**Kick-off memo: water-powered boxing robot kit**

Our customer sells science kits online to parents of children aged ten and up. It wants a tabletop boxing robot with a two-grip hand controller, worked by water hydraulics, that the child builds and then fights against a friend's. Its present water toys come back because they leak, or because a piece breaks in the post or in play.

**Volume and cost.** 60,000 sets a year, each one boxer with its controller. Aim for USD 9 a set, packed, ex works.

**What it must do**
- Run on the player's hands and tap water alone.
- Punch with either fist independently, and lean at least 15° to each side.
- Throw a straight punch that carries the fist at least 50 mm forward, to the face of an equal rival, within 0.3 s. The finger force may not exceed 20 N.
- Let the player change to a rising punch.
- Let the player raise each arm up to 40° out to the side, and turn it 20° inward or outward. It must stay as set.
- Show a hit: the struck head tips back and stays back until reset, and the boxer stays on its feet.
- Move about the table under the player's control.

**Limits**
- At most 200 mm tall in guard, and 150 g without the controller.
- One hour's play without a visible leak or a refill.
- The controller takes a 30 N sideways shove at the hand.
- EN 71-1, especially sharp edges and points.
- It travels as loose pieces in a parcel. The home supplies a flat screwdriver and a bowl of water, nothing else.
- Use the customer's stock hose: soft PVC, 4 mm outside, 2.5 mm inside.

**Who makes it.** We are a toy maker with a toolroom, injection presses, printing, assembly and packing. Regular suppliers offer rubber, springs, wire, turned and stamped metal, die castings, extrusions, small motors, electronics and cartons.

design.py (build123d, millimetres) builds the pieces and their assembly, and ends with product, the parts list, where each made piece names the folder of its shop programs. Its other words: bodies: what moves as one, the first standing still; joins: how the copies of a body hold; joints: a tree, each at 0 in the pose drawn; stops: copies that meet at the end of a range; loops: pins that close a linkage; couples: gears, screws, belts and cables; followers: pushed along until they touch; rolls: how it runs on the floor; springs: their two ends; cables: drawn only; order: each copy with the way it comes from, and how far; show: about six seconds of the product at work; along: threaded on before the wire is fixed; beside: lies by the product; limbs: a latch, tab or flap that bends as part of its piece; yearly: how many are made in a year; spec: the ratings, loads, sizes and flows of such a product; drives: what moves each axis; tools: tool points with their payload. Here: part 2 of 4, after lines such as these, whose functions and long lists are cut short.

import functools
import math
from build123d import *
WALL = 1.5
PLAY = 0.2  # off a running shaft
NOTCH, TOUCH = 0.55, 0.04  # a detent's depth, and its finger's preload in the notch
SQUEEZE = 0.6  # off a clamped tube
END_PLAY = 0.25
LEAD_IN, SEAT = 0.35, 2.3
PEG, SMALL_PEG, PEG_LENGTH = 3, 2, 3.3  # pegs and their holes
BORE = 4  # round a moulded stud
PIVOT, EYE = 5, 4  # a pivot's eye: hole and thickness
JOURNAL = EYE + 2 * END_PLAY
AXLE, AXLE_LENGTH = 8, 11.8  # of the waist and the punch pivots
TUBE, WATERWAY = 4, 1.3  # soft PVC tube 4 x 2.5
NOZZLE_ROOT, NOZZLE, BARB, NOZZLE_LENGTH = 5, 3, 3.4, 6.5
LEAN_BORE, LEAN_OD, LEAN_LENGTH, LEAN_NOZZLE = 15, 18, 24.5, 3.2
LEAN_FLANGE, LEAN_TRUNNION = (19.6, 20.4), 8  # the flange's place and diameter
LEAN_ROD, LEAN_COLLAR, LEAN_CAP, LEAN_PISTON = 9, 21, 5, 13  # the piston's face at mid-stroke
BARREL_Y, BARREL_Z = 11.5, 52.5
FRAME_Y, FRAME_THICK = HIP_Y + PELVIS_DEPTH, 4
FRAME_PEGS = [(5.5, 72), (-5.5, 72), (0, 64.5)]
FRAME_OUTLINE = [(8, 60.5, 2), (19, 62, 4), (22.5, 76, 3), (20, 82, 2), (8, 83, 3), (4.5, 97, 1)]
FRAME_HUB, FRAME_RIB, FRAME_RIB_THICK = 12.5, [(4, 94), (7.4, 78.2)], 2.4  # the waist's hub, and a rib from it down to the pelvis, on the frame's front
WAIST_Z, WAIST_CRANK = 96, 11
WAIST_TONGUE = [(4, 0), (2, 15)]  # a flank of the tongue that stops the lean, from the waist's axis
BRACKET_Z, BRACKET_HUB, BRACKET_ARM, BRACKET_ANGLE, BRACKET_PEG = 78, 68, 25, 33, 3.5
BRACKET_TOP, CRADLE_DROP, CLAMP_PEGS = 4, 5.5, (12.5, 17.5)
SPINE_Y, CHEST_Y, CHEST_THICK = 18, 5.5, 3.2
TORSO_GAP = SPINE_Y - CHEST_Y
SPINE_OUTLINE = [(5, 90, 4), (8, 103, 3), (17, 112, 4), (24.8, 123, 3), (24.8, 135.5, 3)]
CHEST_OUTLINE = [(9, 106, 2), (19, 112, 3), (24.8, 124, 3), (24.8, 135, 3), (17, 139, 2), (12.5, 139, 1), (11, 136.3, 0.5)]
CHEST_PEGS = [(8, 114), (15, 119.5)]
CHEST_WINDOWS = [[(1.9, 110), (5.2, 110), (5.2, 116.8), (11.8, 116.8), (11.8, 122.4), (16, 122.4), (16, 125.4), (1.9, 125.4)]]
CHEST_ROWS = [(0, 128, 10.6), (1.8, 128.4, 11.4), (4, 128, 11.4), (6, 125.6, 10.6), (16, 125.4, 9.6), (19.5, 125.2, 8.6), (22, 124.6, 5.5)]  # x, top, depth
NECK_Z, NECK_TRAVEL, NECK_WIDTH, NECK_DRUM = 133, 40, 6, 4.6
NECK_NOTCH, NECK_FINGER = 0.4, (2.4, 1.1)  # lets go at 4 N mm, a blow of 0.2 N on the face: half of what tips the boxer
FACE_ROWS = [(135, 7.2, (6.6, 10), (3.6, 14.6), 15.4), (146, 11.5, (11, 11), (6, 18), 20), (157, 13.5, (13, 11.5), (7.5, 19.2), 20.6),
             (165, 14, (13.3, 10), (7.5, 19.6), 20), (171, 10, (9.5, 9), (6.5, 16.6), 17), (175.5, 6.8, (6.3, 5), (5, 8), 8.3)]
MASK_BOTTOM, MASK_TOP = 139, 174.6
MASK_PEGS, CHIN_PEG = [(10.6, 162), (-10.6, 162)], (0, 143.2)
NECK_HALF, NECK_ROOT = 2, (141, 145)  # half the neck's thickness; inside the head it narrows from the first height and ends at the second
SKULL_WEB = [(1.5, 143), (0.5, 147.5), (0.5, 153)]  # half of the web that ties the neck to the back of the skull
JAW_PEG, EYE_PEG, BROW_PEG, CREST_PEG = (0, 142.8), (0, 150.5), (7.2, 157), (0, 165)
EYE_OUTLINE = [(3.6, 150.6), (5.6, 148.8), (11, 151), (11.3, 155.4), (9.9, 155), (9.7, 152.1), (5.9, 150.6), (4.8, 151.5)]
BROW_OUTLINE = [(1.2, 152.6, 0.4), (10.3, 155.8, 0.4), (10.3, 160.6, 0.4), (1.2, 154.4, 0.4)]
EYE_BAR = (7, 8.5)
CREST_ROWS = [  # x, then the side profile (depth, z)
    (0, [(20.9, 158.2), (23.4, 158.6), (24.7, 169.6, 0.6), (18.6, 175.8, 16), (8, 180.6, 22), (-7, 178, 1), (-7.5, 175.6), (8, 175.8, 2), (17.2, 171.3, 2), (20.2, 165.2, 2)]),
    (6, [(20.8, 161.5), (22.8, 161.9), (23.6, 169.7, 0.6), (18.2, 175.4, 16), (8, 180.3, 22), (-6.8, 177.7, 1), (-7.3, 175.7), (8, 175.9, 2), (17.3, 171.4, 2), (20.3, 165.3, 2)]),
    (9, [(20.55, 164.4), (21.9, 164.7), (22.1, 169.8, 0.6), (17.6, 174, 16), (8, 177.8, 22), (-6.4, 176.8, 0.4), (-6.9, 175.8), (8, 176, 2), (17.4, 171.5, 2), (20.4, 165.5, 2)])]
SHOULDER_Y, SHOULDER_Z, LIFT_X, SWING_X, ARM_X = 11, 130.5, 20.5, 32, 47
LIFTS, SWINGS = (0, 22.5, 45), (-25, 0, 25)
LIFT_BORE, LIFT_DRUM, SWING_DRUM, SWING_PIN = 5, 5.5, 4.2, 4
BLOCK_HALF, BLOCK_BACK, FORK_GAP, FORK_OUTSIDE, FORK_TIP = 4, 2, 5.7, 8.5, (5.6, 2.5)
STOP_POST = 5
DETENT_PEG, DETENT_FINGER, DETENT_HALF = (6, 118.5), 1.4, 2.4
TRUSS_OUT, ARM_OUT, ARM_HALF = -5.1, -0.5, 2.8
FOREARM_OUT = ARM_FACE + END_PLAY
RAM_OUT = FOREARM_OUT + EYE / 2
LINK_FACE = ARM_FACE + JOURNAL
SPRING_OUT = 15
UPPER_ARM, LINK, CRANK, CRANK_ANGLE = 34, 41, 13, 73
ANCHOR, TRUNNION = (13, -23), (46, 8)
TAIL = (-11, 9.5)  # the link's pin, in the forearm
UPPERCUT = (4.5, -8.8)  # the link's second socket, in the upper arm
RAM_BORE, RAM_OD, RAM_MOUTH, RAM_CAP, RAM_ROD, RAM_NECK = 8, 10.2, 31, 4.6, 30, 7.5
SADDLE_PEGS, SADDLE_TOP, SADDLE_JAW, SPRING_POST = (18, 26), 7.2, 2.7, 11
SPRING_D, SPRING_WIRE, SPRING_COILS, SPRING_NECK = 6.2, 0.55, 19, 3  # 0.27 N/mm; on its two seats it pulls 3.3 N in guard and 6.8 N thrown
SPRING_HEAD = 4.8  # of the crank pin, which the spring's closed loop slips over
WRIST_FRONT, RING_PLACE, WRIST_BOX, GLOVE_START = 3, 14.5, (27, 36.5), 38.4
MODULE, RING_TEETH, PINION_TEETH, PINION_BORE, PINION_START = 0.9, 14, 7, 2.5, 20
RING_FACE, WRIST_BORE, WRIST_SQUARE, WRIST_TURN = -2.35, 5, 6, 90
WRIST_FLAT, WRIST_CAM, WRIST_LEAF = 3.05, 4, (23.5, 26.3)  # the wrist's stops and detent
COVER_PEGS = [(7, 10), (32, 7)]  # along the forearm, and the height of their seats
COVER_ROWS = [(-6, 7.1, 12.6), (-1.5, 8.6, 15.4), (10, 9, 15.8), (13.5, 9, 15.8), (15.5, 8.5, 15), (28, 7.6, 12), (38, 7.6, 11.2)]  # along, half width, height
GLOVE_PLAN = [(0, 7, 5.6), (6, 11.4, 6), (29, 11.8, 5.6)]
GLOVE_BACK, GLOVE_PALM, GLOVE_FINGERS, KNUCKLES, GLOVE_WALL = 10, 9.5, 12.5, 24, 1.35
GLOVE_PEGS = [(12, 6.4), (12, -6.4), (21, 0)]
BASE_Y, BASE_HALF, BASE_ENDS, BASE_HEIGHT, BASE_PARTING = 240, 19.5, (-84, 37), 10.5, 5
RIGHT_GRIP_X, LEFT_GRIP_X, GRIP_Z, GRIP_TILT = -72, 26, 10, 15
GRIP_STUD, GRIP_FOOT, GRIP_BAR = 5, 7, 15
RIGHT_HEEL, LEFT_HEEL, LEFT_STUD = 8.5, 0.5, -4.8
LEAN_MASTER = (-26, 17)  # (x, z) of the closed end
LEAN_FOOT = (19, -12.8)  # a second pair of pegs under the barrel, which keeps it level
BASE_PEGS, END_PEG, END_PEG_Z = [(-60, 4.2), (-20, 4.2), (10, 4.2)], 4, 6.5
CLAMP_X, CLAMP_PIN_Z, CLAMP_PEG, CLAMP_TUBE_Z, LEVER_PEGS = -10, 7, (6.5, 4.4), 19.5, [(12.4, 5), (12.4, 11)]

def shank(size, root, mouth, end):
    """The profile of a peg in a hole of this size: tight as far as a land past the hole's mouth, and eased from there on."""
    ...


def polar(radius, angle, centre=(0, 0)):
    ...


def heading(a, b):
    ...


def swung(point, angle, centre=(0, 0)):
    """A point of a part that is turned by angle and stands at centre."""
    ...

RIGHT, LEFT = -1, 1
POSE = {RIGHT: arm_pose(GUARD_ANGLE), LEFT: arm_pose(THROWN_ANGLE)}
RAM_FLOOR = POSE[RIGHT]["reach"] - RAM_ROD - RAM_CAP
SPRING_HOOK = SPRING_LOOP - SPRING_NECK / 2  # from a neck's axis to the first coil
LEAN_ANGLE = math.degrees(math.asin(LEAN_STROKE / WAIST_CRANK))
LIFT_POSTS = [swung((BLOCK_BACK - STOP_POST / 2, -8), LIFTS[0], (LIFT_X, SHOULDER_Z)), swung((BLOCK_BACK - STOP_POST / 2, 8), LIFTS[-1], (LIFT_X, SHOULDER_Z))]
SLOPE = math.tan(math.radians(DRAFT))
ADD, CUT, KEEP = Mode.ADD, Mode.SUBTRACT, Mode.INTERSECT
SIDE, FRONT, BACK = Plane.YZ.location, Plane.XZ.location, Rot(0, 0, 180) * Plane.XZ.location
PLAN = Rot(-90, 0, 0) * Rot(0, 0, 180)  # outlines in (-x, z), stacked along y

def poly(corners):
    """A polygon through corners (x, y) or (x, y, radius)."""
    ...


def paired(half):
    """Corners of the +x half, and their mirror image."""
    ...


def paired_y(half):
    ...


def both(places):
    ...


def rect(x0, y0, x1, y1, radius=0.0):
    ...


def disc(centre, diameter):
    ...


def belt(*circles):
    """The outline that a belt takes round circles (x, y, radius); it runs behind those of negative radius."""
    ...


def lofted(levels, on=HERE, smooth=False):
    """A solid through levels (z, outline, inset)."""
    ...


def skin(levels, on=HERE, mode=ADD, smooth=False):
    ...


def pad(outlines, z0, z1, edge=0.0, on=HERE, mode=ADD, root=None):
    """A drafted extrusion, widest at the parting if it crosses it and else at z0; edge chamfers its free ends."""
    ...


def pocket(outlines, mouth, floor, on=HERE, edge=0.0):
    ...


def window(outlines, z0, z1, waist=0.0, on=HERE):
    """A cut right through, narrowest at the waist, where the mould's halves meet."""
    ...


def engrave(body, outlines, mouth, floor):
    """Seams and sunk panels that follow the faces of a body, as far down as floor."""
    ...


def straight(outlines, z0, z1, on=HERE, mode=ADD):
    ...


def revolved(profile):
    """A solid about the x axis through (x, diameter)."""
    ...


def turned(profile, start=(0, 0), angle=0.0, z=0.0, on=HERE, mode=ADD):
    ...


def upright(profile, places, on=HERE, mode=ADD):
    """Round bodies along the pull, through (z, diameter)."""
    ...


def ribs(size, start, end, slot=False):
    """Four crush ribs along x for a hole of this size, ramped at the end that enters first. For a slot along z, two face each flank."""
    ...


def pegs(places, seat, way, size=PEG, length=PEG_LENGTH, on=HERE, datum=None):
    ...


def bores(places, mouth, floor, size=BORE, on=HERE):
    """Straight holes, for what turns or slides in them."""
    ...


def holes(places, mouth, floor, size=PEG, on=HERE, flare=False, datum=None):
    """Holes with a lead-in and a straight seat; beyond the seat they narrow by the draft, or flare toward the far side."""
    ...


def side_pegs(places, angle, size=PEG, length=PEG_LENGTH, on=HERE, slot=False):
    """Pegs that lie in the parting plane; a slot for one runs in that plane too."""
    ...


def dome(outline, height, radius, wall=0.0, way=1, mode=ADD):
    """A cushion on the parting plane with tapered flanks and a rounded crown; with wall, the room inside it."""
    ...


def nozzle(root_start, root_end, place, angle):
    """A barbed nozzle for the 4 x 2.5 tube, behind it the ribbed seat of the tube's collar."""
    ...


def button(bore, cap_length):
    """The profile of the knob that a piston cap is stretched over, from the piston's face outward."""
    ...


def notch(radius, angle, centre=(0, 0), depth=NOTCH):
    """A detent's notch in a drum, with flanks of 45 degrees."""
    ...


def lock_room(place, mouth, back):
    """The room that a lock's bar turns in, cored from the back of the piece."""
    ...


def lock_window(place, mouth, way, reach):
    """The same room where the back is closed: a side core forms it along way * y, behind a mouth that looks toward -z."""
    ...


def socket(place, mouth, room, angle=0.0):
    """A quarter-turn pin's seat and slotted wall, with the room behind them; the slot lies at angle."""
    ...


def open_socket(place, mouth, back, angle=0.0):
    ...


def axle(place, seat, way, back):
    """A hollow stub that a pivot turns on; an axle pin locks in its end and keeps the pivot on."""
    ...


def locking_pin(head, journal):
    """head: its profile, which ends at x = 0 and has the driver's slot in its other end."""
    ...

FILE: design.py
def make_pelvis_frame():
    boss = SPINE_Y + 4 + END_PLAY - FRAME_Y
    end = boss + AXLE_LENGTH - 2 * END_PLAY
    with BuildPart() as part:
        pad(poly(paired(FRAME_OUTLINE)), 0, FRAME_THICK, edge=0.5)
        pad(disc((0, WAIST_Z), FRAME_HUB), boss, end, edge=0.5)
        pad(poly(paired([(x, WAIST_Z + up) for x, up in WAIST_TONGUE])), boss + 0.1, 0.5)
        pad([belt(*((side * x, z, FRAME_RIB_THICK / 2) for x, z in FRAME_RIB)) for side in (1, -1)], 0, boss + 0.1)
        pad([disc(place, 7) for place in both([(18.5, 78), (16.5, 65.5)])], -2.5, FRAME_THICK + 1.5, edge=0.5)
        window([disc(place, 3.4) for place in both([(18.5, 78), (16.5, 65.5)])], -3, 6)
        pocket([poly([(side * x, z, 0.8) for x, z in ((8.5, 63), (12, 63.5), (13.5, 70), (18.5, 71.5), (13.5, 76), (13.5, 80.5), (8.5, 81))]) for side in (1, -1)], FRAME_THICK, 1.4)
        pocket(poly(paired([(7.2, 62.2, 0.6), (7.2, 69, 0.6), (2.8, 69, 0.6), (2.8, 73.2, 0.6)])), FRAME_THICK, 1.6)
        pocket(poly(paired([(6, 82, 0.8), (4.2, 89.2, 0.8)])), FRAME_THICK, 1.6)
        pocket(disc((0, WAIST_Z), AXLE), boss, end)
        holes(both([(BRACKET_PEG, BRACKET_Z)]), FRAME_THICK, 0.8)
        pocket([disc(place, PEG + 1) for place in both([(BRACKET_PEG, BRACKET_Z)])], 0, 0.8)
        pegs(FRAME_PEGS, 0, -1, datum=FRAME_PEGS[0])
    return part.part


def bracket_arm(side):
    return Pos(0, BRACKET_HUB) * Rot(0, 0, 90 - side * (90 - BRACKET_ANGLE))


def make_tube_bracket():
    root, half = FRAME_Y + FRAME_THICK, TUBE / 2 + 0.1
    with BuildPart() as part:
        pad(rect(-1, root, 1, BRACKET_HUB), -15, BRACKET_TOP)
        straight(poly([(root - 1, -16), (root + 8, -16), (root + 26, -5), (BRACKET_HUB + 1, -5), (BRACKET_HUB + 1, 6), (root - 1, 6)]), -3, 3, SIDE, KEEP)
        pad(rect(-6.5, root, 6.5, root + 3.5, 0.8), -3.5, 3.5)
        pad(disc((0, BRACKET_HUB), 10), -6.2, BRACKET_TOP + 1, edge=0.5)
        for side in (1, -1):
            arm = bracket_arm(side)
            pad(rect(0, -2.1, BRACKET_ARM - 4, 2.1), -4, BRACKET_TOP, on=arm)
            pad(rect(BRACKET_ARM - 5.5, -3, BRACKET_ARM + 4.6, 3, 0.8), -10.4, 0.5, 2.2, arm)
            pocket(rect(BRACKET_ARM - half, -4, BRACKET_ARM + half, 4), 1, -CRADLE_DROP, arm)
            turned([(-4, 2 * half - 0.2), (4, 2 * half - 0.2)], (BRACKET_ARM, 0), 90, -CRADLE_DROP, arm, CUT)
            pocket(rect(6, -0.8, 10.2, 0.8, 0.5), -4, BRACKET_TOP - WALL, arm)
            holes([(along, 0) for along in CLAMP_PEGS], BRACKET_TOP, -2, SMALL_PEG, arm, datum=(CLAMP_PEGS[1], 0))
        window(disc((0, BRACKET_HUB), 5.6), -7, 6)
        side_pegs(both([(BRACKET_PEG, root)]), -90, length=3.8)
    return part.part


def make_tube_clamp():
    jaw = TUBE / 2 - SQUEEZE - CRADLE_DROP
    with BuildPart() as part:
        pad(poly([(8, BRACKET_TOP), (BRACKET_ARM - 3.6, BRACKET_TOP), (BRACKET_ARM - 3.6, 0.8), (BRACKET_ARM + 6, 0.8), (BRACKET_ARM + 7, 1.5, 0.4), (BRACKET_ARM + 3.5, 6.5, 1), (13, 7, 1)]), -2, 2)
        pad(poly([(13, 6), (BRACKET_ARM + 6.5, 6.4, 0.4), (BRACKET_ARM + 6.5, 7.9, 0.4), (16, 7.9, 1)]), -4.2, 4.2)
        pad(rect(BRACKET_ARM - 1.8, jaw, BRACKET_ARM + 1.8, 5, 0.5), -3, 3)
        side_pegs((CLAMP_PEGS[0], BRACKET_TOP), -90, SMALL_PEG, slot=True)
        side_pegs((CLAMP_PEGS[1], BRACKET_TOP), -90, SMALL_PEG)
    return part.part


# ---- Torso: the spine and the chest frame shut in the shoulders' and the neck's studs
def neck_seat(z):
    turned([(-7.6, BORE), (7.6, BORE)], (0, NECK_Z), z=z, mode=CUT)


def make_spine():
    crank_face = SPINE_Y - BARREL_Y - EYE / 2 - END_PLAY
    cheek = NECK_WIDTH / 2 + END_PLAY
    stop = (NECK_HALF + 3.4 * math.sin(math.radians(NECK_TRAVEL))) / math.cos(math.radians(NECK_TRAVEL))
    with BuildPart() as part:
        pad([poly(paired(SPINE_OUTLINE)), belt((-WAIST_CRANK, WAIST_Z, 4.4), (-3, WAIST_Z + 4, 5))], 0, -4, edge=0.5)
        pad(disc((-WAIST_CRANK, WAIST_Z), 8.2), 0, crank_face)
        pad([disc(place, 8) for place in both([(LIFT_X, SHOULDER_Z)])], 0, 1.5)
        pad([disc(place, STOP_POST + 0.2) for place in both(LIFT_POSTS)], -3, TORSO_GAP)
        pad([disc(place, 6.8) for place in both([DETENT_PEG])], 0, SPINE_Y - SHOULDER_Y - DETENT_HALF)
        pad(poly(paired([(8.5, 107.7, 2), (16.6, 115.6), (15.6, 116.7), (7.8, 109.2, 1)])), 0, TORSO_GAP)
        pad([rect(side * cheek, NECK_Z - 4, side * 7, NECK_Z + 3.5, 0.6) for side in (1, -1)], -3, TORSO_GAP)
        pad(rect(-4, NECK_Z + 1.5, 4, NECK_Z + 3.5), -3, TORSO_GAP - stop)
        pocket([poly([(side * x, z, 1) for x, z in ((1.2, 104), (6, 104.5), (15, 113.5), (15, 132.5), (9, 132.5), (9, 126), (1.2, 126))]) for side in (1, -1)], -4, -1.3)
        pocket([poly([(side * x, z, 0.6) for x, z in ((16.2, 114.4), (23.2, 123.6), (23.2, 126.4), (16.2, 126.4))]) for side in (1, -1)], -4, -1.3)
        pocket([rect(side * 1.2, 127.2, side * 7.8, 134, 0.6) for side in (1, -1)], -4, -1.3)
        pocket([rect(side * 4.4, NECK_Z - 2.8, side * 5.9, NECK_Z + 0.6, 0.5) for side in (1, -1)], -1.4, 6)
        window([rect(side * 10.4, 116.5, side * 14, 127, 1) for side in (1, -1)], -2, 1)
        pocket([disc(place, 2.6) for place in both(LIFT_POSTS)], -4, 6)
        neck_seat(TORSO_GAP)
        holes(both([(LIFT_X, SHOULDER_Z)]), 1.5, -5, LIFT_BORE, flare=True)
        holes(both([DETENT_PEG]), SPINE_Y - SHOULDER_Y - DETENT_HALF, 0.5)
        # two lugs on the back meet the pelvis frame's tongue at full lean, and take a push on the torso off the crank
        flank = Pos(0, WAIST_Z) * Rot(0, 0, -LEAN_ANGLE) * Pos(*WAIST_TONGUE[1]) * Rot(0, 0, heading(*WAIST_TONGUE))
        lug = lofted([(z, rect(-5, -3.2, 0.5, 0.1, 0.4), SLOPE * (-1 - z)) for z in (-7.6, -1)], flank)
        add([lug, lug.mirror(Plane.YZ)])
        open_socket((-WAIST_CRANK, WAIST_Z), crank_face, -4, 90)
        axle((0, WAIST_Z), -4, -1, 0)
        pegs(both(LIFT_POSTS), TORSO_GAP, 1, SMALL_PEG, 3, datum=LIFT_POSTS[1])
    return part.part


def make_chest_frame():
    with BuildPart() as part:
        pad(poly(paired(CHEST_OUTLINE)), 0, CHEST_THICK, edge=0.4)
        pad([disc(place, 7.6) for place in both([(LIFT_X, SHOULDER_Z)])], CHEST_THICK - 1, 7.5, edge=0.6)
        pad([belt((side * 4, 130, 1.6), (side * 13.5, 136, 1.5)) for side in (1, -1)], CHEST_THICK - 1, 10, edge=0.7)  # collar bones
        pad([belt((side * 4, 129, 1), (side * 15.5, 127.6, 1)) for side in (1, -1)], CHEST_THICK - 1, 8, edge=0.4)
        pad(poly(paired([(0.75, 108), (0.75, 129), (3.4, 130, 0.5), (3.4, 134.6, 0.8)])), CHEST_THICK - 1, 12)  # breast bone
        window([poly([(side * x, z, 0.8) for x, z in corners]) for corners in CHEST_WINDOWS for side in (1, -1)], 0, CHEST_THICK + 0.1)
        pocket([rect(side * 8.4, 127, side * 16, 133.2, 0.8) for side in (1, -1)], 0, 1.7)
        pocket([poly([(side * x, z, 0.6) for x, z in ((10.6, 110.4), (17.8, 114), (20.6, 119.8), (17.6, 119.8), (17.6, 117.4), (13.2, 116.4))]) for side in (1, -1)], 0, 1.8)
        pocket(disc((0, 132.2), 2.8), 12, 4)
        pocket(rect(-NECK_WIDTH / 2 - END_PLAY, NECK_Z - 3.2, NECK_WIDTH / 2 + END_PLAY, NECK_Z + 5), 0, NECK_HALF)
        neck_seat(0)
        holes(both([(LIFT_X, SHOULDER_Z)]), 0, 5.5, LIFT_BORE)
        pocket([disc(place, 3.6) for place in both([(LIFT_X, SHOULDER_Z)])], 7.5, 6.9)
        holes(both(LIFT_POSTS), 0, CHEST_THICK + 0.2, SMALL_PEG, datum=LIFT_POSTS[1])
        holes(both(CHEST_PEGS), CHEST_THICK, -1, SMALL_PEG)
    return part.part


def chest_body(wall):
    def profile(top, depth):
        return poly([(104.4, -3), (104.6, 0.55 * depth, 4), (110.5, depth, 9), (120, depth, 16), (top, 0.8 * depth - 0.7 * wall, 0 if wall else 1), (top + 4 * wall + 0.3, -3)])
    skin([(x, profile(top + 2 * wall, depth), wall) for x, top, depth in CHEST_ROWS], SIDE)
    pad(poly([(0.9, 103), (14.5, 103, 2), (21.6, 111, 2), (21.6, 140), (0.9, 140)]) if not wall else poly([(2.2, 100), (11, 101), (20.2, 111.5, 1), (20.2, 140), (2.2, 140)]), 0, 13, mode=KEEP)


@functools.cache
def make_left_chest_plate():
    with BuildPart() as part:
        chest_body(0)
        engrave(part.part, belt((9, 124.4, 0.5), (7, 119, 0.35)), 12, 6)  # the crease below the collar
        with BuildPart(mode=CUT):
            chest_body(1.3)
            window([disc(place, 3.2) for place in CHEST_PEGS], 0, 13)
        pocket(rect(0, 125.9, 30, 135), 0, 5)
        pegs(CHEST_PEGS, 0, -1, SMALL_PEG, 3)
    return part.part


NECK_LEAF = SHOULDER_Y - CHEST_Y - NECK_DRUM - 0.3  # its front face


def make_shoulder_detent():
    """Three springy fingers: the outer two hold the shoulders' lift, the middle one the head."""
    drum, peg_z = LIFT_X - LIFT_DRUM, DETENT_PEG[1]
    outside, tip = drum - 0.5, drum + NOTCH + TOUCH
    half, tooth = NECK_FINGER[0] / 2, 0.3 + NECK_NOTCH + TOUCH
    with BuildPart() as part:
        pad(poly(paired([(outside, peg_z - 1.6, 1), (outside, SHOULDER_Z - 0.9), (tip, SHOULDER_Z), (outside, SHOULDER_Z + 0.9), (outside - DETENT_FINGER, SHOULDER_Z + 0.9),
                         (outside - DETENT_FINGER, peg_z + 2.4, 1)])), -DETENT_HALF, DETENT_HALF)
        pad(rect(-half, peg_z, half, NECK_Z + 0.9), NECK_LEAF - NECK_FINGER[1], NECK_LEAF)
        straight(poly([(NECK_Z - 0.65, NECK_LEAF), (NECK_Z + 0.65, NECK_LEAF), (NECK_Z, NECK_LEAF + tooth)]), 0.2 - half, half - 0.2, SIDE)
        pegs(both([(DETENT_PEG[0], peg_z)]), -DETENT_HALF, -1)
    return part.part


# ---- Head
def face(grow):
    """The mask's form, larger all round by grow."""
    def section(rim, cheek, eye, middle):
        half = [(rim + 0.1, -3), cheek, eye]
        return poly([*half, (0, middle), *((-x, depth) for x, depth in reversed(half))])
    skin([(z, section(*row), -grow) for z, *row in FACE_ROWS], PLAN)


def eye(side, shrink=0.0):
    return lambda inset: poly([(side * x, z) for x, z in EYE_OUTLINE])(inset + shrink)


def make_mask():
    with BuildPart() as part:
        face(0)
        pad(rect(-20, MASK_BOTTOM, 20, MASK_TOP), 0, 25, mode=KEEP)
        with BuildPart(mode=CUT):
            face(-1.2)
            pad(rect(-20, MASK_BOTTOM + 1.4, 20, MASK_TOP - 3.4), 0, 25, mode=KEEP)
            window([rect(side * 8.4, 159.8, side * 15, 164.2, 1) for side in (1, -1)], 0, 22)
            window(rect(-2, 138, 2, 145.2, 1), 0, 22)
            window([disc(EYE_PEG, 4.2), *(eye(side, -1.1) for side in (1, -1))], EYE_BAR[1], 22, waist=EYE_BAR[1])
        window([eye(side) for side in (1, -1)], 0, 22, waist=EYE_BAR[1])
        pocket(rect(-NECK_WIDTH / 2 - PLAY, MASK_BOTTOM - 1, NECK_WIDTH / 2 + PLAY, NECK_ROOT[1] + 1), 0, NECK_HALF)  # room for the neck
        holes(MASK_PEGS, 0, 3.6, SMALL_PEG, datum=CHIN_PEG)
        holes(CHIN_PEG, NECK_HALF, NECK_HALF + 3.6, SMALL_PEG)
        holes(EYE_PEG, EYE_BAR[1], 16, SMALL_PEG)
        bores(JAW_PEG, 22, 12, SMALL_PEG)
        bores([*both([BROW_PEG]), CREST_PEG], 23, 14, SMALL_PEG)
    return part.part


def make_jaw():
    with BuildPart() as part:
        face(1.4)
        with BuildPart(mode=CUT):
            face(0.1)
        straight(poly([(136.2, 9), (136.6, 24), (146.4, 24), (147, 14), (150, 8), (149, 3), (141, 3)]), -20, 20, SIDE, KEEP)
        window([poly([(side * x, z) for x, z in ((2.6, 148), (4.2, 143), (6.8, 143), (8.6, 148))]) for side in (1, -1)], 13, 24, waist=13)
        pegs(JAW_PEG, 19.2, -1, SMALL_PEG, 3.5)
    return part.part


def make_eyes():
    with BuildPart() as part:
        face(0.2)
        with BuildPart(mode=KEEP):
            pad([eye(side, 0.03) for side in (1, -1)], EYE_BAR[1], 22)
        pad(poly(paired([(9.4, 148.4), (10.2, 151), (10.7, 155.6)])), EYE_BAR[1], EYE_BAR[0])
        pegs(EYE_PEG, EYE_BAR[1], 1, SMALL_PEG)
    return part.part

@functools.cache
def make_left_brow():
    with BuildPart() as part:
        face(1.7)
        with BuildPart(mode=CUT):
            face(0.1)
        pad(poly(BROW_OUTLINE), 12, 25, mode=KEEP)
        pegs(BROW_PEG, 19.7, -1, SMALL_PEG, 3)
    return part.part


def make_crest():
    rows = [(x, poly([(-depth, *rest) for depth, *rest in profile]), 0) for x, profile in CREST_ROWS]
    with BuildPart() as part:
        skin([*((-x, outline, 0) for x, outline, _ in rows[:0:-1]), *rows])
        side_pegs((-20.6, CREST_PEG[1]), 0, SMALL_PEG, 3.4)
    return part.part


def skull(wall):
    rows = [(0, 13.6, MASK_BOTTOM, 172), (5, 13.1, 142.6, 171.2), (11, 12, 148, 170.6), (16, 10, 153, 169.8), (18.5, 7.4, 157, 168)]  # depth, half width, bottom, top
    skin([(depth * (1 - wall / rows[-1][0]), poly(paired([(0.58 * half, low, 3), (half, low + 0.42 * (high - low), 9), (half, high - 0.2 * (high - low), 4), (0.68 * half, high, 3)])), wall * (1 - depth / 40))
          for depth, half, low, high in rows], smooth=True)


def make_head_core():
    neck = poly(paired([(NECK_WIDTH / 2, NECK_Z), (NECK_WIDTH / 2, NECK_ROOT[0]), (1.8, NECK_ROOT[1], 1)]))
    with BuildPart() as part:
        skull(0)
        with BuildPart(mode=CUT):
            skull(WALL - 0.3)
            window([rect(side * 8.8, 160.2, side * 15, 163.8, 1) for side in (1, -1)], 0, 16)
            window(neck, 0, 16)
            window(poly(paired(SKULL_WEB)), 0, 19)
        pad(rect(-NECK_WIDTH / 2, NECK_Z, NECK_WIDTH / 2, MASK_BOTTOM + 1.3), 0, NECK_HALF)
        pad(neck, 0, -NECK_HALF)
        with BuildPart():  # the drum, notched for the head upright and knocked back
            turned([(0.2 - NECK_WIDTH / 2, 2 * NECK_DRUM), (NECK_WIDTH / 2 - 0.2, 2 * NECK_DRUM)], (0, NECK_Z))
            pad(rect(-4, NECK_Z - 2.2, 4, NECK_Z + 6), 0, 6, mode=KEEP)
            straight([notch(NECK_DRUM, 90 - tipped, (NECK_Z, 0), NECK_NOTCH) for tipped in (0, NECK_TRAVEL)], -4, 4, SIDE, CUT)
        turned([(-7, 3.2), (-6.6, BORE - PLAY), (6.6, BORE - PLAY), (7, 3.2)], (0, NECK_Z))
        pegs(MASK_PEGS, 0, -1, SMALL_PEG, datum=CHIN_PEG)
        pegs(CHIN_PEG, -NECK_HALF, -1, SMALL_PEG)
    return part.part


# ---- Shoulders: the block lifts between spine and chest, the truss swings in its fork
def swing_hole(x, z, size, reach):
    return revolved([(-reach, size), (reach, size)]).moved(Pos(x, 0, z) * Rot(0, 0, 90))


FORK_HOLE = SWING_PIN + PLAY
SWING_FINGER, SWING_FINGER_HALF = (5.4, 6.8), 3.5


def make_shoulder_block():
    axis, half_gap = SWING_X - LIFT_X, SHOULDER_Y - CHEST_Y - PLAY
    reach, corner = FORK_TIP

    def fork(tip):
        return poly(paired_y([(BLOCK_BACK, FORK_OUTSIDE, 0.6), (tip, FORK_OUTSIDE), (tip, FORK_GAP), (4.3, FORK_GAP, 0.5)]))

    def tooth(tip):
        return rect(SWING_FINGER[0] + 0.3, 3.2, tip, 4.8)
    with BuildPart() as part:
        pad(disc((0, 0), 2 * LIFT_DRUM), -DETENT_HALF, DETENT_HALF)
        window([rect(4, -6, 7, 6), *(notch(LIFT_DRUM, 180 - lift) for lift in LIFTS)], -3, 3)
        skin([(z, fork(axis + tip), SLOPE * abs(z)) for z, tip in ((-BLOCK_HALF, 1.5), (-corner, reach), (0, reach + 0.1), (corner, reach), (BLOCK_HALF, 1.5))])
        pad(disc((0, 0), 7.4), -half_gap, half_gap)
        upright([(-half_gap - 3.3, 4.2), (-half_gap - 3, LIFT_BORE - PLAY), (half_gap + 3, LIFT_BORE - PLAY), (half_gap + 3.3, 4.2)], (0, 0))
        # the finger whose tooth holds the swing
        pad(rect(SWING_FINGER[0], -FORK_GAP - 1, SWING_FINGER[1], 4.9), -SWING_FINGER_HALF, SWING_FINGER_HALF)
        skin([(-1, tooth(SWING_FINGER[1] - 0.1), 0.03), (0, tooth(axis - SWING_DRUM + NOTCH + TOUCH), 0), (1, tooth(SWING_FINGER[1] - 0.1), 0.03)])
        window(disc((0, 0), 2.3), -10, 10)
        add(swing_hole(axis, 0, FORK_HOLE, 10), mode=CUT)
    return part.part


def make_swing_pin():
    with BuildPart() as part:
        turned([(-1.6, 5), (-1.1, 6), (0, 6), *shank(SWING_PIN, 0, FORK_OUTSIDE - SWING_HUB + 0.3, 2 * FORK_OUTSIDE - 0.4), (2 * FORK_OUTSIDE, SWING_PIN - 2 * LEAD_IN)])
        add(ribs(SWING_PIN, 3.4, 6.2))
    return part.part


SWING_DEPTH = SWING_X - ARM_X - TRUSS_OUT
SWING_HUB, TRUSS_BACK = FORK_GAP - PLAY, SWING_DEPTH - SWING_DRUM - 1


def swing_seat(way, reach):
    """One end of the swing pin's hole in the truss, with its lead-in; the core of the axle's lock passes between the two."""
    hole = revolved([(0.5, SWING_PIN), (SWING_HUB - 0.5, SWING_PIN), (SWING_HUB - 0.1, SWING_PIN + 0.6), (reach, SWING_PIN + 0.6)])
    return hole.moved(Pos(0, 0, SWING_DEPTH) * Rot(0, 0, 90 * way)) - lock_room((0, 0), WALL + AXLE_LENGTH, TRUSS_BACK)


@functools.cache
def make_left_truss():
    half, hub = WALL, SWING_HUB
    # the two ears stop the swing: one way the fork's tips meet their roots, the other way its flanks meet their ends
    root = swung(FORK_TIP, SWINGS[-1])[1] - 0.07
    end = (BLOCK_HALF + 3 * math.sin(math.radians(SWINGS[-1]))) / math.cos(math.radians(SWINGS[-1]))
    boom = Pos(*TRUNNION) * Rot(0, 0, heading((11, -7), TRUNNION))
    bays = [poly([(x - 4.2, -way * 2.5, 0.4), (x + 4.2, -way * 2.5, 0.4), (x, way * 2.7, 0.4)]) for x, way in ((-9, 1), (-15, -1), (-21, 1), (-27, -1))]
    with BuildPart() as part:
        straight(belt((0, SWING_DEPTH, SWING_DRUM), (0, 3, SWING_DRUM + 0.15)), -6, 6, PLAN)
        straight([notch(SWING_DRUM, swing - 90, (0, SWING_DEPTH)) for swing in SWINGS], -7, 7, PLAN, CUT)
        pad(rect(-5, -hub, 5, hub), 0, TRUSS_BACK, mode=KEEP)
        pad(poly([(-4.6, -hub, 1), (-4.6, hub, 1), (root, hub), (root, 9.2), (12.8, 9.2, 0.5), (15, -3), (14, -9.2), (root, -9.2), (root, -hub)]), -half, half)
        for side in (1, -1):
            skin([(z, rect(inner, side * (FORK_GAP + 0.1 + grow), outer, side * (9 - grow)), 0)
                  for z, inner, outer, grow in ((-half, root + 0.01, 12.2, 0), (SWING_DEPTH + 3.4, root + 0.07, 10.4, 0.07), (SWING_DEPTH - 3, end, 8, 0.15))])
        with BuildPart():
            pad(rect(-39, -4, 0, 4), -5, half, on=boom)
            straight(poly([(-40, -4.8), (-28, -4.8), (-4, half - EYE + 0.1), (1, half - EYE + 0.1), (1, 3), (-40, 3)]), -5, 5, boom * FRONT, KEEP)
        window(bays, -5.5, 2, on=boom)
        pad(disc(TRUNNION, 9), half - EYE, half, edge=0.4)
        pad(belt((11, -2, 3.6), (*ANCHOR, 4.4)), -half - 0.6, half - 0.2, edge=0.4)
        pocket(belt((11.9, -12.4, 2), (12.3, -16.6, 2)), -half - 0.6, -0.2)
        pad(disc(ANCHOR, 8), 0, LINK_FACE - TRUSS_OUT, edge=0.4)
        axle((0, 0), half, 1, TRUSS_BACK)
        bores(TRUNNION, half - EYE, 2, PIVOT)
        open_socket(ANCHOR, LINK_FACE - TRUSS_OUT, -half - 0.6, 90)
        add([swing_seat(way, 7) for way in (1, -1)], mode=CUT)
    return part.part


# ---- Arms
@functools.cache
def make_left_upper_arm():
    """The link's rear pin chooses the punch: it is turned a quarter, drawn, and locked in the other socket. In the truss's, the link opens the elbow
    for a jab. In the one beside the shoulder it holds the elbow bent, so that the glove starts at the belt and rises to the face: an uppercut."""
    crank, elbow = polar(CRANK, CRANK_ANGLE), (UPPER_ARM, 0)
    boss = TRUSS_OUT + WALL + AXLE_LENGTH - END_PLAY - ARM_OUT
    with BuildPart() as part:
        pad(belt((1, 2, 10), (19, -13, -10), (31, 0, 3.4), (24, 18, -14), (*crank, 4.4)), -ARM_HALF, ARM_HALF, edge=0.8)
        pad(disc(elbow, 11.4), -4.6, ARM_HALF, edge=0.5)
        # the shoulder pad on its stem
        pad(poly([(-2, -6), (10.5, -4), (7.5, -14), (-1.5, -13.5)]), -1.5, 1.5)
        turned([(0, 4.2), (0.7, 5.6), (15.3, 5.6), (16, 4.2)], (-6, -13.3), -6)
        pad(disc((0, 0), AXLE + 2.4), ARM_HALF - 1, boss, edge=0.3)
        pad(disc(UPPERCUT, 7.6), 0.2 - ARM_HALF, LINK_FACE - ARM_OUT, edge=0.3)
        with BuildPart(mode=CUT):
            pad(poly([(3.5, -2.4, 0.6), (14, -1.6, 2), (26, -1, 0.8), (26, 1.8, 0.8), (16, 4.6, 4), (9, 8.4, 1), (-3, 8.4, 2), (-6, 4.5, 1), (0, 3)]), -ARM_HALF, 1.4, root=-ARM_HALF)
            pad(poly([(0, 1.6), (-7.2, 3.2, 0.6), (-6.4, -2.6, 3), (-2, -6, 3), (1.2, -6.3, 0.6), (1.2, -2)]), -ARM_HALF, 1.4, root=-ARM_HALF)
            window(disc((0, 0), AXLE + 2.6), -ARM_HALF, 2, waist=-ARM_HALF)
        pocket([belt((x, -2.4, 0.4), (x + 3, 2.6, 0.4)) for x in (13, 18)], ARM_HALF, ARM_HALF - 0.4)  # panel seams
        pocket(disc(elbow, 7.4), -4.6, -2.6)
        pocket(disc((0, 0), AXLE), -ARM_HALF, boss)
        open_socket(elbow, ARM_HALF, -ARM_HALF)
        open_socket(crank, ARM_HALF, -ARM_HALF)
        open_socket(UPPERCUT, LINK_FACE - ARM_OUT, -ARM_HALF)
    return part.part


def make_link():
    with BuildPart() as part:
        pad([disc((x, 0), 8.4) for x in (0, LINK)], -EYE / 2, EYE / 2, edge=0.6)
        turned([(3, 3.8), (4.6, 3.8), (5, 4.8), (13, 4.8), (13.4, 3.6), (LINK - 11.4, 3.6), (LINK - 11, 4), (LINK - 3, 3.8)])
        bores([(0, 0), (LINK, 0)], EYE / 2, -EYE, PIVOT)
    return part.part


def wrist_bore(end):
    return revolved([(WRIST_BOX[0] - 0.3, WRIST_BORE), (end, WRIST_BORE)]).moved(Pos(0, WRIST_FRONT, -FOREARM_OUT))


@functools.cache
def make_left_forearm():
    ring = (RING_PLACE, WRIST_FRONT)
    end = GLOVE_START - 0.3
    with BuildPart() as part:
        pad(poly([(0, -4), (15, -2, 4), (27, -2, 4), (end, -0.9, 1), (end, 6.5, 1), (29.5, 6.6, 1), (27, 7.9, 1), (4, 9, 6), (-6, 8.2, 2), (TAIL[0], TAIL[1] + 3), (TAIL[0] - 1, TAIL[1] - 2.6)]), 0, 2.8, edge=0.4)
        pad(disc((0, 0), 11), 0, EYE, edge=0.5)
        pad(disc(TAIL, 8.4), -6.5, LINK_FACE - FOREARM_OUT, edge=0.5)
        pad(disc(ring, 7.4), 0, RING_FACE - FOREARM_OUT)
        pad(rect(WRIST_BOX[0], -1.4, WRIST_BOX[1], COVER_PEGS[1][1], 0.6), -6.4, 3, edge=0.5)
        pad(rect(COVER_PEGS[0][0] - 2, 7.4, COVER_PEGS[0][0] + 2, COVER_PEGS[0][1], 0.4), -1.8, 2.4)
        pad(rect(PINION_START - 2, -1.7, WRIST_BOX[0] + 0.2, 7.5, 0.8), 2, 3.6, edge=0.3)
        pocket(rect(PINION_START - 0.4, WRIST_FRONT - 3.9, WRIST_BOX[0], WRIST_FRONT + 3.9), 0, 2.2)
        pocket(rect(WRIST_BOX[1], -3, end + 1, 9), 0, WRIST_FLAT - FOREARM_OUT)
        pad(poly([(8, 7.8), (27.4, 7.8), (27.4, 6.4), (29.2, 6.4), (29.2, 8.2), (26.5, 9.1), (8, 9.4)]), -3.6, 2.2)  # a rib past the pinion
        side_pegs(COVER_PEGS, 90, SMALL_PEG, 2.6)
        bores((0, 0), EYE, -1, PIVOT)
        open_socket(TAIL, LINK_FACE - FOREARM_OUT, -6.5)
        open_socket(ring, RING_FACE - FOREARM_OUT, 2.8)
        add(wrist_bore(WRIST_BOX[1] + 0.3), mode=CUT)
    return part.part


def cover_section(half, height):
    return poly(paired([(half + 0.1, -4), (half - 0.3, height - 3, 3), (half - 3.4, height, 3)]))


@functools.cache
def make_right_forearm_cover():
    def rows(wall):
        return [(along, cover_section(half, height), wall) for along, half, height in COVER_ROWS]
    with BuildPart() as part:
        skin(rows(0), SIDE)
        for along in (29.5, 33.5):  # cuff rings
            skin([(along + step, cover_section(7.6, 11.8), -out) for step, out in ((0, -0.5), (0.3, 0.9), (1.5, 0.9), (1.8, -0.5))], SIDE)
        with BuildPart(mode=CUT):
            skin(rows(1.2), SIDE)
            for along, seat in COVER_PEGS:
                window(disc((along, FOREARM_OUT), 4.4), seat, 17, waist=seat)
            window(rect(WRIST_LEAF[0], -WRIST_CAM - 1.2, WRIST_LEAF[1], -WRIST_CAM), 1, 17, waist=1)  # the leaf that holds the wrist
        straight(poly([(-5.6, 9.5), (-3.5, 5), (7, 5), (11, 0), (37.2, 0), (36.8, 17), (-5.4, 17)]), -20, 20, FRONT, KEEP)
        straight(poly([(-7, -1), (-7, 7), (23, 7), (28, -1)]), 5.4, 12, FRONT, CUT)  # bares the thumb ring
        # fins
        pad([rect(along, 7.7, along + 1.2, 11.6, 0.3) for along in (12.5, 16.5, 20.5)], -3.5, 6, edge=0.3)
        pad(rect(12.8, 7.7, 21.4, 9.8), -1.5, 4)
        for along, seat in COVER_PEGS:
            holes((along, FOREARM_OUT), seat, seat + 2.9, SMALL_PEG)
        window(disc((14.5, -3.8), 2.8), 12, 17, waist=12)
    return part.part


PINION_RADIUS, RING_RADIUS = MODULE * PINION_TEETH / 2, MODULE * RING_TEETH / 2


def make_thumb_ring():
    """A crown wheel; z = 0 is the root of its teeth."""
    top = RING_FACE - END_PLAY + PINION_RADIUS + 1.15 * MODULE
    inner, outer = RING_RADIUS - 0.9, RING_RADIUS + 1.2

    def tooth(width):
        return poly(paired_y([(inner, width / 2 * inner / RING_RADIUS - 0.04), (outer, width / 2)]))
    with BuildPart() as part:
        pad(disc((0, 0), 2 * RING_RADIUS + 0.6), 0, -1.9, edge=0.4)
        pad(disc((0, 0), 7.6), top - EYE, top)
        add([lofted([(-1.8, tooth(1.75), 0.15), (0, tooth(1.75), 0), (1.9 * MODULE, tooth(0.55), 0)], Rot(0, 0, 360 * (k + 0.5) / RING_TEETH)) for k in range(RING_TEETH)])
        bores((0, 0), top - EYE, 3, PIVOT)
    return part.part


def make_wrist_pinion():
    flank = [(PINION_RADIUS - 0.95, 0.5), (PINION_RADIUS - 0.3, 0.62), (PINION_RADIUS + 0.2, 0.57), (PINION_RADIUS + 0.8, 0.26)]
    tooth = [*((x, -y) for x, y in flank), *reversed(flank)]
    length = WRIST_BOX[0] - PLAY - PINION_START
    with BuildPart() as part:
        straight(poly([swung(corner, 360 * k / PINION_TEETH) for k in range(PINION_TEETH) for corner in tooth]), 0, -3.2)
        pad(rect(-WRIST_CAM, -WRIST_CAM, WRIST_CAM, WRIST_CAM, 2.7), 0, length - 3.2)  # its corners lift the cover's leaf
        with BuildPart(mode=CUT):
            upright([(-4, PINION_BORE), (length, PINION_BORE)], (0, 0))
            straight(rect(-2, PINION_BORE / 2 - 0.4, 2, 2), -4, 0, mode=CUT)  # the flat that drives
    return part.part


def make_wrist_shaft():
    """Turns the fist a quarter, to suit the jab or the uppercut."""
    flat, half, journal, shoulder = WRIST_FLAT, WRIST_SQUARE / 2, WRIST_BORE - PLAY, WRIST_BOX[0] - PLAY
    with BuildPart() as part:
        turned([(-GLOVE_START - 3, journal), (-shoulder, journal), *shank(PINION_BORE, -shoulder, -shoulder, -PINION_START - LEAD_IN), (-PINION_START, PINION_BORE - 0.6)], angle=180)
        add(ribs(PINION_BORE, shoulder, PINION_START + 3.5))
        straight(rect(PINION_START - 1, -2, PINION_START + 3.3, 2), PINION_BORE / 2 - 0.4, 2, mode=CUT)
        # two flats of this cam meet the forearm, a quarter turn apart
        straight(poly([(flat, flat, flat - 0.05), (-3.4, flat, 0.3), (-3.4, -1.4), (-1.4, -3.4), (flat, -3.4, 0.3)]), WRIST_BOX[1] + PLAY, GLOVE_START - 0.1, SIDE)
        straight(rect(-half, -half, half, half, 0.4), GLOVE_START + 2, GLOVE_START + 7, SIDE)
    return part.part


def glove_plan():
    return poly(paired_y(GLOVE_PLAN))


def glove_posts(way):
    """What stands in a glove half's room: the peg bosses and the two ribs that grip the wrist shaft."""
    window([*(disc(place, 4.2) for place in GLOVE_PEGS), rect(-1, -3.6, 1.9, 3.6), rect(4, -4.2, 6.2, 4.2, 0.5)], 0, way * 16)


def glove_socket(way):
    turned([(-1, WRIST_BORE - PLAY), (2.5, WRIST_BORE - PLAY)], mode=CUT)
    straight(rect(2, -WRIST_SQUARE / 2, 7.1, WRIST_SQUARE / 2), 0, way * WRIST_SQUARE / 2, mode=CUT)


def make_glove_back():
    with BuildPart() as part:
        dome(glove_plan(), GLOVE_BACK, 4.6)
        # the strap's loop and the crease over the knuckles
        skin([(4, rect(1.2, -2.8, 11.5, 2.8, 0.6), 0), (GLOVE_BACK - 2, rect(1.4, -2.8, 11.5, 2.8, 0.6), 0.1), (GLOVE_BACK + 0.8, rect(4.5, -2.8, 11.5, 2.8, 0.6), 0.3)])
        pocket(poly(paired_y([(4.6, 0.8), (9.2, 0.8), (9.2, 1.7), (10.4, 1.7)])), GLOVE_BACK + 1, GLOVE_BACK - 0.2)
        with BuildPart(mode=CUT):
            pad(rect(KNUCKLES, -14, KNUCKLES + 1.1, 14), GLOVE_BACK + 1, 0)
            dome(glove_plan(), GLOVE_BACK, 4.6, 0.4, mode=CUT)
        with BuildPart(mode=CUT):
            dome(glove_plan(), GLOVE_BACK, 4.6, GLOVE_WALL)
            glove_posts(1)
        glove_socket(1)
        holes(GLOVE_PEGS, 0, 7, SMALL_PEG, datum=GLOVE_PEGS[2])
    return part.part


@functools.cache
def make_right_glove_palm():
    fingers = poly(paired_y([(13.5, 10.4, 5), (30.2, 12.6, 5)]))
    thumb = belt((7, 9.4, 4.6), (12.2, 9.8, 4.8))
    heel = poly([(1, -5, 4), (5, -9.6, 4), (15.5, -9.6, 4), (15.5, 3.6, 4), (1, 3.6, 4)])
    with BuildPart() as part:
        dome(glove_plan(), GLOVE_PALM, 4.6, way=-1)
        dome(fingers, GLOVE_FINGERS, 3.6, way=-1)
        dome(thumb, GLOVE_FINGERS - 1.5, 3, way=-1)
        dome(heel, GLOVE_FINGERS - 1.7, 2.2, way=-1)
        with BuildPart(mode=CUT):
            dome(glove_plan(), GLOVE_PALM, 4.6, GLOVE_WALL - 0.15, -1)
            dome(fingers, GLOVE_FINGERS, 3.6, GLOVE_WALL, -1)
            dome(thumb, GLOVE_FINGERS - 1.5, 3, GLOVE_WALL, -1)
            dome(heel, GLOVE_FINGERS - 1.7, 2.2, GLOVE_WALL, -1)
            glove_posts(-1)
        with BuildPart(mode=CUT):  # the crease between the fingers
            pad(rect(14, 4, 32, 5.1), -GLOVE_FINGERS - 1, 2 - GLOVE_PALM)
            dome(fingers, GLOVE_FINGERS, 3.6, 0.4, -1, CUT)
            dome(glove_plan(), GLOVE_PALM + 0.1, 4.6, way=-1, mode=CUT)
        pocket(disc((12.4, 8.6), 2), -GLOVE_FINGERS, 2 - GLOVE_FINGERS)
        glove_socket(-1)
        pegs(GLOVE_PEGS, 0, 1, SMALL_PEG, datum=GLOVE_PEGS[2])
    return part.part


# ---- The punch cylinder; x runs from its trunnion toward the crank
RAM_TIP = RAM_NECK + NOZZLE_LENGTH


def ram_bore(end):
    """A groove crosses its floor, so that the water reaches all of the cap when it is home."""
    bore = revolved([(-3, WATERWAY), (RAM_FLOOR, WATERWAY + 0.3), (RAM_FLOOR, RAM_BORE), (RAM_MOUTH - 0.8, RAM_BORE), (RAM_MOUTH, RAM_BORE + 0.7), (end, RAM_BORE + 0.7)])
    return bore + lofted([(RAM_FLOOR + x, rect(-3.6, -1, 3.6, 1), inset) for x, inset in ((-0.6, 0.1), (0.1, 0))], SIDE)


def ram_waterway(end):
    return revolved([(-end, WATERWAY), (-3, WATERWAY)])


TRUNNION_FACE = TRUSS_OUT + WALL + END_PLAY - RAM_OUT


def trunnion_window(reach):
    return lock_window((0, 0), TRUNNION_FACE, 1, reach)


def make_arm_barrel():
    with BuildPart() as part:
        turned([(0, 5), (3.6, 5), (RAM_FLOOR - 1.2, RAM_OD), (RAM_MOUTH, RAM_OD)])
        nozzle(0, RAM_NECK, (0, 0), 180)
        pad(disc((0, 0), 8.8), TRUNNION_FACE, 4.6, edge=0.4)
        pegs([(along, 0) for along in SADDLE_PEGS], RAM_OD / 2 - 0.5, 1, length=2.5)
        socket((0, 0), TRUNNION_FACE, trunnion_window(6))
        pocket(disc((0, 0), 5.6), 4.6, 2.2)
        add([ram_bore(RAM_MOUTH + 1), ram_waterway(RAM_TIP + 1)], mode=CUT)
    return part.part


def saddle_seat(start):
    return revolved([(start, RAM_OD + 0.1), (RAM_MOUTH + 0.1, RAM_OD + 0.1)])


def make_saddle():
    back, end, loop = SPRING_POST - SPRING_NECK / 2, RAM_MOUTH + 1.8, SPRING_OUT - RAM_OUT
    with BuildPart() as part:
        pad(poly(paired_y([(back, 3.2, 0.6), (22, 3.4, 3), (26.5, 6.6, 1), (end, 6.6, 0.8)])), 1.5, SADDLE_TOP, edge=0.9)
        pad(rect(27, -6.4, end - 0.1, 6.4, 0.6), -2.6, 2.4, edge=0.5)
        # the jaws that click round the barrel
        turned([(back + 0.2, RAM_OD + 3.2), (back + 4.4, RAM_OD + 3.2)])
        straight(poly(paired([(7, -8), (7, -SADDLE_JAW - 0.9), (5.3, -SADDLE_JAW - 0.9), (4.3, -SADDLE_JAW + 0.05)])), back - 1, back + 5, SIDE, CUT)
        # the spring's hook
        pad(rect(back + 0.1, -2.2, back + 5, 2.2, 1), SADDLE_TOP - 1, loop - 3.1)
        pad(rect(back + 0.1, -1.1, back + 3.4, 1.1, 0.5), loop - 3.2, loop + 0.8)
        pad(rect(back - 1.6, -1, back + 3.3, 1, 0.5), loop + 0.8, loop + 2.1, edge=0.3)
        add(saddle_seat(0), mode=CUT)
        pocket(rect(26, -RAM_OD / 2 - 0.1, RAM_MOUTH + 0.14, RAM_OD / 2 + 0.1), -3, 0)
        pocket(rect(RAM_MOUTH - 1, -2.5, end + 1, 2.5), -3, EYE / 2 + PLAY)  # guides the rod and keeps it in
        bores([(along, 0) for along in SADDLE_PEGS], SADDLE_TOP, 3, PEG)
    return part.part


def make_arm_rod():
    guide = POSE[LEFT]["reach"] - RAM_MOUTH - 0.1
    land = RAM_BORE - 0.3
    with BuildPart() as part:
        pad(disc((0, 0), 8), -EYE / 2, EYE / 2, edge=0.4)
        pad(rect(-RAM_ROD + 1, -2.2, -2, 2.2), -1.9, 1.9)
        turned([(guide, land), (guide + 1.3, land), (guide + 1.3, 3), (RAM_ROD - 1.6, 3), (RAM_ROD - 1.6, land), (RAM_ROD, land), *((RAM_ROD + x, d) for x, d in button(RAM_BORE, RAM_CAP))], angle=180)
        for way in (1, -1):
            pocket(rect(-guide + 1.5, -1, -5.5, 1, 0.6), way * 1.9, way * 0.7)
        bores((0, 0), EYE / 2, -EYE, PIVOT)
    return part.part


def make_crank_pin():
    """Its long head ends in the neck that the spring's loop lies in."""
    seat = LINK_FACE + 0.6 - SPRING_OUT
    return locking_pin([(seat - 3.6, SPRING_HEAD - 1), (seat - 3.1, SPRING_HEAD), (seat - 1.2, SPRING_HEAD), (seat - 1.2, SPRING_NECK), (seat, SPRING_NECK),
                        (seat, 5.8), (-1.6, 5.8), (-0.4, 7.2), (0, 7.2)], JOURNAL)


def spring_length(side):
    return POSE[side]["reach"] - SPRING_POST - 2 * SPRING_HOOK


def spring(side):
    with BuildPart() as part:
        with BuildSketch():
            Circle(SPRING_D / 2)
            Circle(SPRING_D / 2 - SPRING_WIRE, mode=CUT)
        extrude(amount=spring_length(side))
    return part.part


def make_right_spring():
    return spring(RIGHT)


def make_left_spring():
    return spring(LEFT)

# ---- Controller
def base_half(front):
    """x and y are the controller's x and z; the half lies on z > -BASE_PARTING."""
    joint, outer = -BASE_PARTING, BASE_HALF - BASE_PARTING
    pivot, left_stud = (RIGHT_GRIP_X, GRIP_Z), (LEFT_GRIP_X, GRIP_Z + LEFT_STUD)
    trunnion = (LEAN_MASTER[0] - LEAN_TRUNNION, LEAN_MASTER[1])
    foot = (LEAN_MASTER[0] - LEAN_FOOT[0], LEAN_MASTER[1] + LEAN_FOOT[1])
    ridge, fall = GRIP_Z + RIGHT_HEEL / math.cos(math.radians(GRIP_TILT)), math.tan(math.radians(GRIP_TILT))  # the roof's two slopes stop the grip
    outline = poly([(BASE_ENDS[0], 0, 1.5), (BASE_ENDS[1], 0, 1.5), (BASE_ENDS[1], BASE_HEIGHT, 1.5), (RIGHT_GRIP_X + 16, BASE_HEIGHT, 1), (RIGHT_GRIP_X + 11, ridge - 11 * fall, 1),
                    (RIGHT_GRIP_X, ridge, RIGHT_HEEL), (BASE_ENDS[0], ridge - (RIGHT_GRIP_X - BASE_ENDS[0]) * fall, 1.5)])
    bearing, lug = GRIP_FOOT + PLAY + joint, LEAN_OD / 2 + 0.3 + joint
    boss = 2.4 if front else 2.8  # thicker round the rear's slots
    with BuildPart() as part:
        pad(outline, joint, outer, edge=0.8)
        pad(belt((*trunnion, 3.6), (trunnion[0] - 8, 8, 2), (trunnion[0] + 8, 8, 2)), joint, outer - 0.4, edge=0.6)
        pocket(rect(trunnion[0] - 14, BASE_HEIGHT - 0.1, trunnion[0] + 14, 30), joint, lug)
        with BuildPart(mode=CUT):
            skin([(joint, outline, WALL + 0.1), (outer - 3, outline, WALL + 0.4)])
            window([disc(pivot, 8.6), disc(left_stud, 8.6)], bearing, outer, waist=bearing)
            window([belt((x, 0, 1.9), (x, z, boss)) for x, z in BASE_PEGS], joint, outer, waist=joint)
            window(belt((foot[0], 0, 2.2), (*foot, 2.8)), joint + WALL, outer, waist=joint + WALL)
        pocket(rect(LEAN_MASTER[0] - LEAN_LENGTH - 3.2, LEAN_MASTER[1] - LEAN_COLLAR / 2 - 0.3, LEAN_MASTER[0] - LEAN_LENGTH + 0.4, 22), joint, LEAN_COLLAR / 2 + 0.3 + joint)
        pocket(rect(LEAN_MASTER[0] - LEAN_LENGTH, LEAN_MASTER[1] - LEAN_OD / 2 - 0.3, LEAN_MASTER[0] + 2.2, 22), joint, lug)
        pocket(rect(RIGHT_GRIP_X, LEAN_MASTER[1] - LEAN_ROD / 2 - 0.6, LEAN_MASTER[0] - LEAN_LENGTH, 22), joint, -0.1)
        pocket([rect(RIGHT_GRIP_X - 7.8, 13, RIGHT_GRIP_X + 7.8, 22), rect(LEFT_GRIP_X - 4.2, 7.5, LEFT_GRIP_X + 4.2, 12)], joint, bearing)
        pad(disc(pivot, 15), outer - 1, outer + 1, edge=0.4)
        pocket(disc(pivot, 11.6), outer + 1, outer + 0.1)
        pad(disc(pivot, 9), outer, outer + 1, edge=0.3)
        bays = [[(-58, 8.8), (-58, 1.8), (-50.5, 1.8)], [(-56, 8.8), (-48.5, 1.8), (-43, 1.8), (-43, 8.8)], [(-41.5, 1.8), (-27, 1.8), (-27, 8.8), (-41.5, 8.8)], [(7, 1.8), (12, 1.8), (12, 8.8), (7, 8.8)]]
        pocket([poly([(*corner, 0.4) for corner in bay]) for bay in bays], outer, outer - WALL)
        pocket(poly([(trunnion[0] + x, z, 0.4) for x, z in paired([(5.8, 10.8), (4, 13.8)])]), outer, lug + 2)
        pad(poly([(14, 3), (15.5, 1.5), (33, 1.5), (34.5, 3), (34.5, 7.5), (33, 9), (15.5, 9), (14, 7.5)]), outer - 1, outer + 0.8, edge=0.4)
        pocket([disc((x, z), 1.4) for x in (16.6, 31.9) for z in (3.4, 7.1)], outer + 0.8, outer + 0.2)  # the plate's four rivets
        pocket(rect(RIGHT_GRIP_X - 0.4, -1, RIGHT_GRIP_X + 0.4, 2.2), outer, outer - 1.2)
        pocket(disc(pivot, GRIP_STUD + 0.1), bearing, outer - 2)
        window(disc(pivot, 3), outer - 2, outer + 2, waist=outer - 2)
        holes(left_stud, bearing, bearing + 4, GRIP_STUD)
        pocket(disc(left_stud, GRIP_STUD - 1), bearing + 4, outer - 2)
        holes(trunnion, lug, outer)
        holes(foot, joint + WALL, outer - 4, datum=trunnion)
        side_pegs((BASE_ENDS[0], END_PEG_Z), 180, END_PEG, 4)
        side_pegs((BASE_ENDS[1], END_PEG_Z), 0, END_PEG, 4)
        if front:
            pegs(BASE_PEGS, joint, -1, length=2.8, datum=BASE_PEGS[1])
            holes([(CLAMP_X, CLAMP_PIN_Z), (CLAMP_X + CLAMP_PEG[0], CLAMP_PEG[1])], outer, outer - 4)
        else:
            holes(BASE_PEGS, joint, outer - 4, datum=BASE_PEGS[1])
    return part.part


def make_base_front():
    return base_half(front=True)


def make_base_rear():
    return mirror(base_half(front=False), Plane.XY)


def make_end_clip():
    eyes = both([(BASE_PARTING, 0)])
    with BuildPart() as part:
        pad(belt(*((*eye, 3.8) for eye in eyes)), 0, 3.4, edge=0.6)
        bores(eyes, 0, 4, END_PEG)
    return part.part


def grip_outline(heel):
    return [(21, heel, 2), (20.5, 31, 10), (15.5, 47, 10), (15.5, 73, 1), (-29, 73, 1), (-26.5, 42, 30), (-20, heel, 2)]
